**Kick-off: 1U ventilated fixed shelf for 19-inch cabinets**

Our data-room customers keep buying routers, small UPS units and desktop computers that have no rack ears. They need a fixed, ventilated shelf that takes one rack unit and carries such equipment in the space above it. Plan for 10,000 a year.

**Use**
- It carries 50 kg, evenly spread, with no permanent set at any setting.
- It takes a 250 N push at its front edge, sideways or front to back.
- Equipment is up to 380 mm wide and 450 mm deep. One person slides it on from the front.
- At least 6% of the supporting surface is open, so that warm air can rise.
- The shelf weighs no more than 4 kg, since one technician fits it with hand tools.

**Cabinet**
- Four posts, with aisles front and rear. The outer faces of the front and rear posts are 550 to 700 mm apart, and one shelf must suit them all.
- Some sites need the shelf set back 40 mm behind the front posts for patch leads.
- IEC 60297 pattern: unit height 44.45 mm, panel at most 482.6 x 43.65 mm, holes 465.1 mm apart across and 31.75 mm in height, M6 screws in cage nuts. The opening between posts is 450 mm.
- Units above and below may be filled. The loaded shelf stays within its own unit. Once unloaded, it comes out level to the front aisle without disturbing them.
- It is earthed through its mounting, under 0.1 ohm, with no separate wire.
- Indoor air, with no rust in ten years.

**Shop**
We are a general sheet-metal firm, with laser cutting, machining, presses, punching, folding, welding, roll forming and assembly. Platers, painters, moulders, casters and fastener suppliers are close by.

The designer's answer:

**What the cabinet and the load ask**

The brief asks for 50 kg, or 490 N. The worst setting is everything extended, with the load far from the posts. The second case is the 250 N push at the front edge while the shelf is set back.

Height is the tight dimension. A unit is 44.45 mm and the panel may be 43.65 mm, so I make the ears 43 mm high and the body 42 mm. Midway between the ears, the body would have 1.2 mm under it for sag, and I estimate up to 1.6 mm. It therefore sits 0.8 mm higher, with 2.0 mm of room below and 0.4 mm above.

**Two posts or four**

A shelf hung from the front posts alone would suit every cabinet depth. With 490 N centred 250 mm behind the posts, the moment is 123 N m. Over the 31.75 mm hole pitch that is 3.9 kN, or about 1.9 kN on each side. A 2 mm ear, pulled by a screw 12.75 mm from its leg, would bend far past yield. The shelf therefore uses all four posts.

**A pan with its open side down**

An upright tray would need its front wall for stiffness, and equipment would have to be lifted over it. Turned over, the walls hang below a flat deck, and the clamps are out of the way underneath.

The pan is 442 mm wide, which leaves 4 mm each side in the 450 mm opening. Its depth is set at both ends: 450 mm of equipment must fit on it, and a 40 mm setback in a 550 mm cabinet leaves 510 mm. I take 500 mm between the ears, 504 mm overall.

**Ears that slide**

Ears folded from the tray would be simpler at the front, but they would allow no setback. Each corner therefore gets its own bracket, an ear on a leg that slides against the inside of the side wall. Legs outside the walls would need room for their clamps in the 4 mm gap.

The legs share the 500 mm between the ears. The front leg is 108 mm long, for 50 mm of travel. The rear leg takes the rest, 390 mm, with 2 mm between them when both are home. At 280 mm out, 110 mm of the rear leg is still in the tray on all three studs. That covers posts 500 to 780 mm apart, more than asked.

**Clamps reached from below**

A loose screw would have to be held from outside, behind the post. Clinched M5 studs sit flush in the wall, cannot turn, and need one 8 mm spanner. Their 12 mm length passes the 1.2 mm wall, the 2 mm leg and a 7.1 mm nut, with 1.7 mm to spare. Nylon rings keep slackened nuts on.

At 3 N m beyond the nylon's drag, a stud pulls about 3 kN (3 / (0.2 x 0.005)), and at a friction of 0.15 it grips with 450 N. With all brackets out, the ears are 830 mm apart and the load's centre is 300 mm from the front. Each rear ear then carries 490 x 300 / 830 / 2 = 89 N, and each front ear 156 N. The rearmost stud sees 89 x 380 / 80 = 420 N, too near its grip to rely on at a guessed friction. If it slips, the rear bracket's flanges bear on deck and lip.

The front studs are only 25 mm apart and would see up to 156 x 100 / 25 = 624 N. They cannot hold that by friction alone, so the front leg has a 12 mm flange that bears under the deck.

**Getting the shelf out past filled units**

The rear bracket is a channel between deck and lip, with 0.25 mm of play above and below before coating. Its slot is open at the tail. With the nuts slack and the front screws out, the tray draws forward off the rear brackets, which stay on their posts.

Nobody can reach the rear nuts above a filled unit. There they stay half a turn slack: the studs, deck and lips carry the rear, and the four front clamps hold 1,800 N against the 250 N push.

**How thick**

The push puts 125 N on each front leg. From the ear's fold to the tray wall is 50 mm when set back fully, and the leg there is 36.1 mm high. In 2 mm strip that gives 125 x 50 / (36.1 x 2² / 6) = 260 MPa. S235 would yield. S355MC has 355 MPa, while 1.5 mm of it would reach 460 MPa. Both bracket types use the same strip.

The tray is 1.2 mm S235. It weighs about 2.8 kg of the 3.56 kg total; in 1.5 mm sheet the shelf would reach about 4.25 kg and miss the limit.

**Making it at 10,000 a year**

The tray blank is sheared and turret punched, then folded on a brake with 1.5 mm inside radii. One oblong tool makes all 80 vents, each 30 x 7 mm, which open 7.2% of the deck. All four walls end in lips: 15 mm at the ends, and 8 mm along the sides so that a spanner reaches the nuts. The lips' mitres are TIG welded, because they carry the end walls' load to the sides. Powder coat follows, with the stud threads masked.

The brackets come from progressive dies and are zinc plated. The front ones are handed and need a die each. So do the rear ones, whose ears sit 0.8 mm below the middle of the leg. A symmetrical one would save a die, but the loaded tray would hang 0.4 mm out of its unit. The small brackets are tumbled; the long ones have their edges brushed.

Studs and DIN 6926 flange nuts are bought. Earth runs from bare sheet through stud, nut and plated bracket to the post.

**Order of assembly**

Weld the tray, clinch ten studs, mask and coat. Lay it deck down. Push the front brackets in at 32 degrees, past the stud tips, and swing them onto their studs. Slide the rear brackets in from behind, fit ten nuts, check that all four brackets slide, push them home and tighten. A rear bracket on the wrong side shows at once: its ear reaches 1.3 mm past the deck and strikes the bench.

**Check against the brief**

- Load, 50 kg without set: to be tested. With everything out and the nuts tight, I estimate 205 to 215 MPa in the side lips beside the mitres, against 235. With the rear nuts slack, the deck's rear corners may bed in on the brackets' flanges. That would be permanent set, so the bearing stress there must be worked out, and the contact widened if it passes yield.
- Push, 250 N: to be tested. The clamps hold it lengthwise. Sideways, with the front set back, I expect local yield at the ear fold's top corner and where the leg bears on the wall's front corner. The front bracket therefore needs thicker strip for the fold and a broader bearing on the wall, unless a calculation of both spots shows that it still takes the push.
- Equipment 380 x 450 mm, slid on from the front: met, on a flat deck of 442 x 504 mm.
- Open area: met, 7.2%.
- Mass: met, 3.56 kg.
- Post spacing: met, 500 to 780 mm.
- Setback: met, 48 mm behind the post faces, also in a 550 mm cabinet.
- Rack pattern and opening: met at nominal size, 482.6 x 43 mm over the ears and 442 mm between the posts. The width is right at its limit, so each shelf's ears are gauged. That only sorts out the misses: the ears have yet to be drawn shorter by the folding tolerance.
- Staying within its unit: to be tested. With the rear nuts slack, at 50 kg and 700 mm, I estimate 1.6 mm of sag against 1.2 + 0.8 = 2.0 mm of room, which leaves 0.4 mm. The 7 mm ear slots can use that up, as they let the ears hang 0.5 mm low on M6 screws; closer slots or a stop must set their height. With tight nuts the sag is about 1 mm; soft posts, or nuts tightened with all the play taken up, would add to it. The slack is the price of a shelf that comes out past filled units, and the tray sits 0.8 mm higher between its ears to make room for it.
- Removal to the front: met, provided the rear nuts were left slack above a unit that is filled or may be later.
- Earthing and rust: to be tested.

design.py (build123d, millimetres) builds the pieces and their assembly, and ends with product, the parts list, where each made piece names the folder of its shop programs. Its other words: bodies: what moves as one, the first standing still; joins: how the copies of a body hold; joints: a tree, each at 0 in the pose drawn; stops: copies that meet at the end of a range; order: each copy with the way it comes from, and how far; show: about six seconds of the product at work; stands: false if it is held, hung or bolted down; mounted: what a wall, door or bench holds; comes_out: pulls right out; carries: the load of its use; yearly: how many are made in a year; spec: the ratings, loads, sizes and flows of such a product; turn: leaves its place by turning; tools: tool points with their payload.

FILE: design.py
"""1U ventilated four-post rack shelf: a folded tray on four sliding brackets."""
from math import cos, radians, sin

from build123d import *


# Ears: 19-inch rack, IEC 60297, 1U, for M6 screws in cage nuts
PANEL_W, EAR_H, EAR_CORNER = 482.6, 43, 3
RACK_PITCH_X, RACK_PITCH_Z = 465.1, 31.75
EAR_HOLE_L, EAR_HOLE_W = 9, 7
POSTS = 500  # between the front and rear ears, pushed home
RISE = 0.8  # the tray's mid height above that of the ears, as room for sag

SHEET, STRIP = 1.2, 2  # tray, brackets
SHEET_R, STRIP_R = 1.5, 1.5 * STRIP  # inside their folds
FOLD, STRIP_FOLD = SHEET_R + SHEET, STRIP_R + STRIP
PLAY = 0.25  # above and below a bracket in the tray, before the coat

# Tray, about its centre
WIDTH, DEPTH, HEIGHT = 442, POSTS + 2 * STRIP, 42
END_SETBACK, SIDE_SETBACK = 4, STRIP_FOLD + PLAY  # the walls end this far from the corner, to let the bracket in
LIP, SEAM = 15, 0.4  # turned in under all four walls, and the root gap of their welded mitres
SIDE_LIP = 8  # between the mitres, so that a spanner reaches the nuts
VENT_L, VENT_W, VENT_ANGLE = 30, 7, -45
VENT_PITCH, VENT_COLUMNS = 40, 10
BAND_PITCH, BANDS, BAND_ROWS = 120, 4, 2
FLANGE_NOTCH_L, FLANGE_NOTCH_H = 16, 5  # from the side and from the deck; passes the bracket's flange
MID_NOTCH_L, MID_NOTCH_H = 13, 9  # from the side, at mid height
LOW_NOTCH_L = 11  # in the rear wall, for the bracket's lower flange
REAR_NOTCH_H = 6.5  # the rear wall's top and low notches reach past the inside of the bracket's folds

# Clamps: M5 studs in the side walls, placed from the post with the bracket pushed home
THREAD, THREAD_PITCH, LEG_SLOT_W = 5, 0.8, 5.3
FRONT_TRAVEL, REAR_TRAVEL = 50, 280  # the rear one suits posts 500 to 780 apart
FRONT_STUDS, FRONT_STUD_Z = (25, 50), -10.5  # under the wall's slot
REAR_STUDS = (20, 70, 100)
STUDS = [(at - POSTS / 2, FRONT_STUD_Z) for at in FRONT_STUDS] + [(POSTS / 2 - at, 0) for at in REAR_STUDS]

# Front stop: a peg on the bracket runs in the wall's slot
PEG_Y, PEG_D, PEG_H, END_PLAY = 70, 5, 1, 0.4
WALL_SLOT_L, WALL_SLOT_W = FRONT_TRAVEL + PEG_D + END_PLAY, 6
WALL_SLOT_Y = PEG_Y - (FRONT_TRAVEL + POSTS) / 2

# Brackets: x from the face that lies on the wall, y from the face that lies on the post, z from the tray's mid height
EAR_TIP = (PANEL_W - WIDTH) / 2 + SHEET
EAR_HOLE_X = (RACK_PITCH_X - WIDTH) / 2 + SHEET
FRONT_LEG, REAR_LEG = 108, 390
FRONT_FLANGE, REAR_FLANGE = 12, 9
LEG_TOP = HEIGHT / 2 - SHEET - PLAY  # the outside of a flange
LEG_EDGE = HEIGHT / 2 - FOLD - PLAY  # an edge without a flange, clear of the tray's fold
LEG_CORNER, BLANK_CORNER = 2, STRIP / 2
RELIEF_W, RELIEF_Z = 3, LEG_TOP - STRIP_FOLD  # a flange's bend relief, and the centre of its round end
FRONT_RELIEF = 18  # well behind the ear, where a side load bends the leg least
NOSE_W, NOSE_Y = 5.5, END_SETBACK - STRIP  # the front flange runs on past its relief to the deck's edge
FRONT_SLOT_L = FRONT_TRAVEL + FRONT_STUDS[1] - FRONT_STUDS[0] + THREAD + 2  # the peg stops first
FRONT_SLOT_Y = (sum(FRONT_STUDS) + FRONT_TRAVEL) / 2
SWING, SWING_Y = 32, 1  # a front bracket goes in at this angle, past the tips of its studs, and turns about this place

# Bought parts
STUD_L, TIP_CHAMFER = 12, 0.6
NUT_FLATS, NUT_H, NUT_HEX_H, NUT_FLANGE_D, NUT_FLANGE_H = 8, 7.1, 4.7, 11.8, 1  # DIN 6926
NUT_COLLAR_D = 7.5

ON_FACE = (Align.CENTER, Align.CENTER, Align.MIN)


def pan_section(span):
    """Deck, two walls and their lips."""
    with BuildSketch() as section:
        RectangleRounded(span, HEIGHT, FOLD)
        RectangleRounded(span - 2 * SHEET, HEIGHT - 2 * SHEET, SHEET_R, mode=Mode.SUBTRACT)
        with Locations((0, -HEIGHT / 2)):
            Rectangle(span - 2 * LIP, HEIGHT, mode=Mode.SUBTRACT)
    return section.sketch


def make_tray():
    x, y = WIDTH / 2, DEPTH / 2
    with BuildPart() as tray:
        with BuildSketch(Plane.XZ):
            add(pan_section(WIDTH))
        extrude(amount=y - SIDE_SETBACK, both=True)
        with BuildSketch(Plane.YZ):  # front wall, and a rear wall like it
            add(pan_section(DEPTH))
        extrude(amount=x - END_SETBACK, both=True)
        # the lips' mitres are TIG welded flush on a copper backing, and hand the end walls' load to the sides; drawn without the bead
        with BuildSketch(Plane.XY.offset(-HEIGHT / 2)):
            with Locations((x - LIP, y - LIP)):
                Rectangle(3 * LIP, SEAM, rotation=45)
            with Locations((x, y)):
                Polygon((-SIDE_SETBACK, -SIDE_SETBACK), (-END_SETBACK, -SIDE_SETBACK), (-END_SETBACK, -END_SETBACK), align=None)
            with Locations((x - LIP, 0)):
                SlotOverall(DEPTH - 2 * LIP, 2 * (LIP - SIDE_LIP), rotation=90)
            mirror(about=Plane.YZ)
            mirror(about=Plane.XZ)
        extrude(amount=SHEET, mode=Mode.SUBTRACT)
        # notches at the ends of the front and rear walls
        for end, notch_h in ((-1, FLANGE_NOTCH_H), (1, REAR_NOTCH_H)):
            with BuildSketch(Plane.XZ.offset(-end * y)):
                with Locations((-x, HEIGHT / 2), (x, HEIGHT / 2)):
                    Rectangle(2 * FLANGE_NOTCH_L, 2 * notch_h)
                with Locations((-x, 0), (x, 0)):
                    Rectangle(2 * MID_NOTCH_L, MID_NOTCH_H)
                if end > 0:
                    with Locations((-x, -HEIGHT / 2), (x, -HEIGHT / 2)):
                        Rectangle(2 * LOW_NOTCH_L, 2 * notch_h)
            extrude(amount=end * END_SETBACK, mode=Mode.SUBTRACT)
        # vents
        with BuildSketch(Plane.XY.offset(HEIGHT / 2)):
            with GridLocations(0, BAND_PITCH, 1, BANDS), GridLocations(VENT_PITCH, VENT_PITCH, VENT_COLUMNS, BAND_ROWS):
                SlotOverall(VENT_L, VENT_W, rotation=VENT_ANGLE)
        extrude(amount=-SHEET, mode=Mode.SUBTRACT)
        # holes for the studs, and slots for the front brackets' pegs
        with BuildSketch(Plane.YZ):
            with Locations(STUDS):
                Circle(THREAD / 2)
            with Locations((WALL_SLOT_Y, 0)):
                SlotOverall(WALL_SLOT_L, WALL_SLOT_W)
        extrude(amount=x, both=True, mode=Mode.SUBTRACT)
    return tray.part


def angle_section(a, b):
    """A right-angled fold of the bracket strip, with its heel at the origin and legs a and b long."""
    with BuildSketch() as section:
        Polygon((0, 0), (a, 0), (a, STRIP), (STRIP, STRIP), (STRIP, b), (0, b), align=None)
        fillet(section.vertices().sort_by_distance((0, 0))[0], STRIP_FOLD)
        fillet(section.vertices().sort_by_distance((STRIP, STRIP))[0], STRIP_R)
    return section.sketch


def plain_bracket(length, flange, relief, rise=RISE):
    """Ear toward +x, leg along +y and higher by the rise, and behind the relief a flange toward -x."""
    with BuildPart() as bracket:
        with BuildSketch(Plane.XY.offset(-EAR_H / 2 - rise)):
            with Locations((-STRIP, -STRIP)):
                add(angle_section(EAR_TIP + STRIP, length + STRIP))
        extrude(amount=EAR_H)
        fillet(bracket.edges().filter_by(Axis.Y).group_by(Axis.X)[-1], EAR_CORNER)
        # room for the flange, with its bend relief
        with BuildSketch(Plane.YZ):
            with Locations((relief, RELIEF_Z)):
                Rectangle(length, EAR_H, align=Align.MIN)
            with Locations((relief + RELIEF_W / 2, RELIEF_Z)):
                Circle(RELIEF_W / 2)
        extrude(amount=-STRIP, mode=Mode.SUBTRACT)
        # flange
        with BuildSketch(Plane.XZ.offset(-length)):
            with Locations((0, LEG_TOP)):
                add(angle_section(flange, LEG_TOP), rotation=180)
        extrude(amount=length - relief - RELIEF_W)
        # rack holes
        with BuildSketch(Plane.XZ):
            with Locations((EAR_HOLE_X, -rise)), GridLocations(0, RACK_PITCH_Z, 1, 2):
                SlotOverall(EAR_HOLE_L, EAR_HOLE_W)
        extrude(amount=STRIP, mode=Mode.SUBTRACT)
    return bracket.part


def make_front_bracket_right():
    with BuildPart() as bracket:
        add(plain_bracket(FRONT_LEG, FRONT_FLANGE, FRONT_RELIEF))
        # the top edge ramps down round the fold to the leg, with no notch where a side load bends it most
        with BuildSketch(Plane.YZ):
            with Locations((STRIP_R, LEG_EDGE)):
                Rectangle(FRONT_RELIEF - STRIP_R, EAR_H, align=Align.MIN)
        extrude(amount=-STRIP, mode=Mode.SUBTRACT)
        ramp = EAR_H / 2 - RISE - LEG_EDGE
        with BuildLine(Plane((STRIP_R, STRIP_R, LEG_EDGE), x_dir=(-1, 0, 0))):
            Helix(pitch=4 * ramp, height=ramp, radius=STRIP_R)
        with BuildSketch(Plane.XZ.offset(-STRIP_R)):
            with Locations((-STRIP / 2, LEG_EDGE)):
                Rectangle(2 * STRIP, 2 * ramp, align=(Align.CENTER, Align.MIN))
        sweep(is_frenet=True, mode=Mode.SUBTRACT)
        # room for the lip, and the slot that runs on the two studs
        with BuildSketch(Plane.YZ):
            with Locations((STRIP_R, -LEG_EDGE)):
                RectangleRounded(FRONT_LEG, EAR_H, BLANK_CORNER, align=(Align.MIN, Align.MAX))
            with Locations((FRONT_SLOT_Y, FRONT_STUD_Z)):
                SlotOverall(FRONT_SLOT_L, LEG_SLOT_W)
        extrude(amount=-STRIP, mode=Mode.SUBTRACT)
        # the flange's nose
        with BuildSketch(Plane.XY.offset(LEG_TOP)):
            with Locations((-FRONT_FLANGE, NOSE_Y)):
                Rectangle(NOSE_W, FRONT_RELIEF + RELIEF_W - NOSE_Y, align=Align.MIN)
        extrude(amount=-STRIP)
        # corners that a hand meets
        fillet(bracket.edges().filter_by(Axis.Z).filter_by(lambda edge: edge.center().X < -STRIP_FOLD - PLAY), BLANK_CORNER)
        fillet(bracket.edges().filter_by(Axis.X).sort_by_distance((0, FRONT_LEG, -LEG_EDGE))[0], LEG_CORNER)
        # the peg is half sheared out of the leg
        for face, mode in ((0, Mode.ADD), (-STRIP, Mode.SUBTRACT)):
            with BuildSketch(Plane.YZ.offset(face)):
                with Locations((PEG_Y, 0)):
                    Circle(PEG_D / 2)
            extrude(amount=PEG_H, mode=mode)
    return bracket.part


def make_front_bracket_left():
    return mirror(make_front_bracket_right(), Plane.YZ)


def rear_bracket_half(rise):
    """What lies above the middle of the leg."""
    with BuildPart() as half:
        add(plain_bracket(REAR_LEG, REAR_FLANGE, STRIP_R, rise))
        fillet(half.edges().filter_by(Axis.Z).group_by(Axis.X)[0], LEG_CORNER)
        split(bisect_by=Plane.XY, keep=Keep.TOP)
    return half.part


def make_rear_bracket_left():
    """A channel that runs between deck and lip, with its ear a little below the middle."""
    with BuildPart() as bracket:
        add(rear_bracket_half(RISE))
        mirror(rear_bracket_half(-RISE), Plane.XY)
        # the slot is open at the tail, so that the bracket slides on and off its studs with the nuts in place
        with BuildSketch(Plane.YZ):
            with Locations((REAR_LEG, 0)):
                SlotCenterToCenter(2 * (REAR_LEG - REAR_STUDS[0]), LEG_SLOT_W)
        extrude(amount=-STRIP, mode=Mode.SUBTRACT)
        fillet(bracket.edges().filter_by(Axis.X).sort_by_distance((0, REAR_LEG, 0))[:2], LEG_CORNER)
    return bracket.part


def make_rear_bracket_right():
    return mirror(make_rear_bracket_left(), Plane.YZ)


def make_clinch_stud():
    with BuildPart() as stud:  # its ribbed head, sunk flush in the sheet, is left out
        Cylinder(THREAD / 2, STUD_L, align=ON_FACE)
        chamfer(stud.edges().group_by(Axis.Z)[-1], TIP_CHAMFER)
    return stud.part


def make_flange_nut():
    with BuildPart() as nut:
        with BuildSketch():
            RegularPolygon(NUT_FLATS / 2, 6, major_radius=False)
        extrude(amount=NUT_HEX_H)
        Cylinder(NUT_COLLAR_D / 2, NUT_H, align=ON_FACE)  # holds the nylon ring
        Cylinder(NUT_FLANGE_D / 2, NUT_FLANGE_H, align=ON_FACE)
        with Locations((0, 0, NUT_FLANGE_H)):
            Cone(NUT_FLANGE_D / 2, NUT_FLATS / 2, NUT_FLANGE_H, align=ON_FACE)
        Hole(THREAD / 2)
    return nut.part


MID, WALL_X = EAR_H / 2 + RISE, WIDTH / 2 - SHEET
SIDES = {"left": -1, "right": 1}


def on_walls(spots, depth):
    """Places so deep under the outside of the left wall, then the right one, with z pointing into the tray."""
    return [Pos(s * (WIDTH / 2 - depth), y, MID + z) * Rot(0, -s * 90, 0) for s in SIDES.values() for y, z in spots]


if __name__ == "__main__":
    stud, nut = make_clinch_stud(), make_flange_nut()
    assembly = Compound(children=[
        Location((0, 0, MID)) * make_tray(),  # Tray-1
        Location((-WALL_X, -POSTS / 2, MID)) * make_front_bracket_left(),  # Front bracket left-1
        Location((WALL_X, -POSTS / 2, MID)) * make_front_bracket_right(),  # Front bracket right-1
        Location((-WALL_X, POSTS / 2, MID), (0, 0, 180)) * make_rear_bracket_left(),  # Rear bracket left-1
        Location((WALL_X, POSTS / 2, MID), (0, 0, 180)) * make_rear_bracket_right(),  # Rear bracket right-1
        *[place * stud for place in on_walls(STUDS[2:4], 0)],  # Clinch stud
        *[place * stud for place in on_walls(STUDS[:2] + STUDS[4:], 0)],  # Painted clinch stud
        *[place * nut for place in on_walls(STUDS, SHEET + STRIP)],  # Flange nut
    ])


def slide(end, side, way, travel, clamp):
    return {"name": f"{end} {side}", "type": "slide", "on": "tray", "moves": f"{end} {side} bracket",
            "at": [SIDES[side] * WALL_X, way * POSTS / 2, MID], "axis": [0, way, 0], "range": [0, travel], "holds_by": clamp}


def copies(name, first, last):
    return [f"{name}-{n}" for n in range(first, last + 1)]


GREY = "#bfc1c6 paint"
PLATED = {"material": "structural steel S355", "finish": "zinc steel"}  # the cold-forming grade S355MC, blue passivated
STUD = {"bought": f"STUD M{THREAD}x{STUD_L}", "material": "steel"}
LEFT_STUDS = copies("Clinch stud", 1, 2) + copies("Painted clinch stud", 1, 3)
RIGHT_STUDS = copies("Clinch stud", 3, 4) + copies("Painted clinch stud", 4, 6)

product = {
    "name": "1U ventilated four-post rack shelf",
    "yearly": 10000,
    "pieces": {  # the bag of eight M6 rack screws, washers and cage nuts is left out
        "Tray": {"folder": "tray", "material": "mild steel S235", "finish": GREY, "threads": []},  # cold-rolled sheet, light grey powder
        "Front bracket left": {"folder": "front_bracket_left", **PLATED},
        "Front bracket right": {"folder": "front_bracket_right", **PLATED},
        "Rear bracket left": {"folder": "rear_bracket_left", **PLATED},
        "Rear bracket right": {"folder": "rear_bracket_right", **PLATED},
        # one black-zinc stud, clinched into bare sheet; its masked thread bonds the tray to nut and bracket
        "Clinch stud": {**STUD, "finish": "blackened steel"},  # head masked too, for testing the bond
        "Painted clinch stud": {**STUD, "finish": GREY},  # head under the powder
        "Flange nut": {"bought": "flange nut M5 with nylon insert, class 8, zinc plated, DIN 6926", "material": "steel, class 8",
                       "finish": "zinc steel", "grams": 2.4,
                       "threads": [{"male": False, "d": THREAD, "pitch": THREAD_PITCH, "from": [0, 0, 0], "to": [0, 0, NUT_HEX_H]}]},
    },
    "bodies": {
        "tray": ["Tray-1"],
        "front left bracket": ["Front bracket left-1"],
        "front right bracket": ["Front bracket right-1"],
        "rear left bracket": ["Rear bracket left-1"],
        "rear right bracket": ["Rear bracket right-1"],
    },
    # the tray's four mitres are welded too, within the one piece; a stud holds by its head and undercut, with no interference
    "joins": [[stud, "Tray-1", "press"] for stud in LEFT_STUDS + RIGHT_STUDS],
    "joints": [  # a bracket slides once its nuts are half a turn slack, and all of them hold it; one is named
        slide("front", "left", -1, FRONT_TRAVEL, ["Flange nut-1", "Front bracket left-1"]),
        slide("front", "right", -1, FRONT_TRAVEL, ["Flange nut-6", "Front bracket right-1"]),
        {**slide("rear", "left", 1, REAR_TRAVEL, ["Flange nut-3", "Rear bracket left-1"]), "comes_out": True},
        {**slide("rear", "right", 1, REAR_TRAVEL, ["Flange nut-8", "Rear bracket right-1"]), "comes_out": True},
    ],
    "stops": [
        *[{"joint": f"front {side}", "at": at, "between": [f"Front bracket {side}-1", "Tray-1"]} for side in SIDES for at in (0, FRONT_TRAVEL)],
        {"joint": "rear left", "at": 0, "between": ["Rear bracket left-1", "Clinch stud-1"]},
        {"joint": "rear right", "at": 0, "between": ["Rear bracket right-1", "Clinch stud-3"]},
    ],
    "order": [
        {"put": ["Tray-1"]},
        {"put": LEFT_STUDS, "from": [-1, 0, 0], "travel": 15},
        {"put": RIGHT_STUDS, "from": [1, 0, 0], "travel": 15},
        # the tray is powder coated here; each front bracket is then pushed in aslant and swung onto its studs
        *[{"put": [f"Front bracket {side}-1"], "from": [s * sin(radians(SWING)), -cos(radians(SWING)), 0], "travel": FRONT_LEG + 10,
           "turn": {"at": [s * WALL_X, SWING_Y - POSTS / 2, MID], "axis": [0, 0, 1], "angle": s * SWING}} for side, s in SIDES.items()],
        {"put": [f"Rear bracket {side}-1" for side in SIDES], "from": [0, 1, 0], "travel": REAR_LEG + 10},
        {"put": copies("Flange nut", 1, 5), "from": [1, 0, 0], "travel": 20},
        {"put": copies("Flange nut", 6, 10), "from": [-1, 0, 0], "travel": 20},
    ],
    "show": [
        {"move": {"rear left": REAR_TRAVEL, "rear right": REAR_TRAVEL}, "seconds": 2},
        {"move": {"front left": FRONT_TRAVEL, "front right": FRONT_TRAVEL}, "seconds": 1},
        {"move": {"front left": 0, "front right": 0}, "seconds": 1},
        {"move": {"rear left": 0, "rear right": 0}, "seconds": 2},
    ],
    "stands": False,
    "mounted": ["Front bracket left-1", "Front bracket right-1", "Rear bracket left-1", "Rear bracket right-1"],
    "carries": [{"on": ["Tray-1"], "newtons": 490}],  # evenly spread
    "spec": {
        "size": [PANEL_W, DEPTH, MID + HEIGHT / 2], "grams": 3560, "rated_kg": 50,
        "mates": [["Front bracket left-1", "rack 19 1U"], ["Rear bracket left-1", "rack 19 1U"]],
        # With its four front rack screws out and the rear nuts slack, the unloaded tray slides straight off the rear brackets, which stay on their posts.
        # Above a filled unit those self-locking nuts may be left slack: studs, deck and lips then carry the rear, and the front clamps place the tray.
        # Left so, it should stay within its unit with 50 kg up to 700 between the posts, and within 0.2 mm of it with 30 kg at 780.
        "swap": {"pull": [0, -1, 0], "grip": "Tray-1", "tools": True},
    },
}
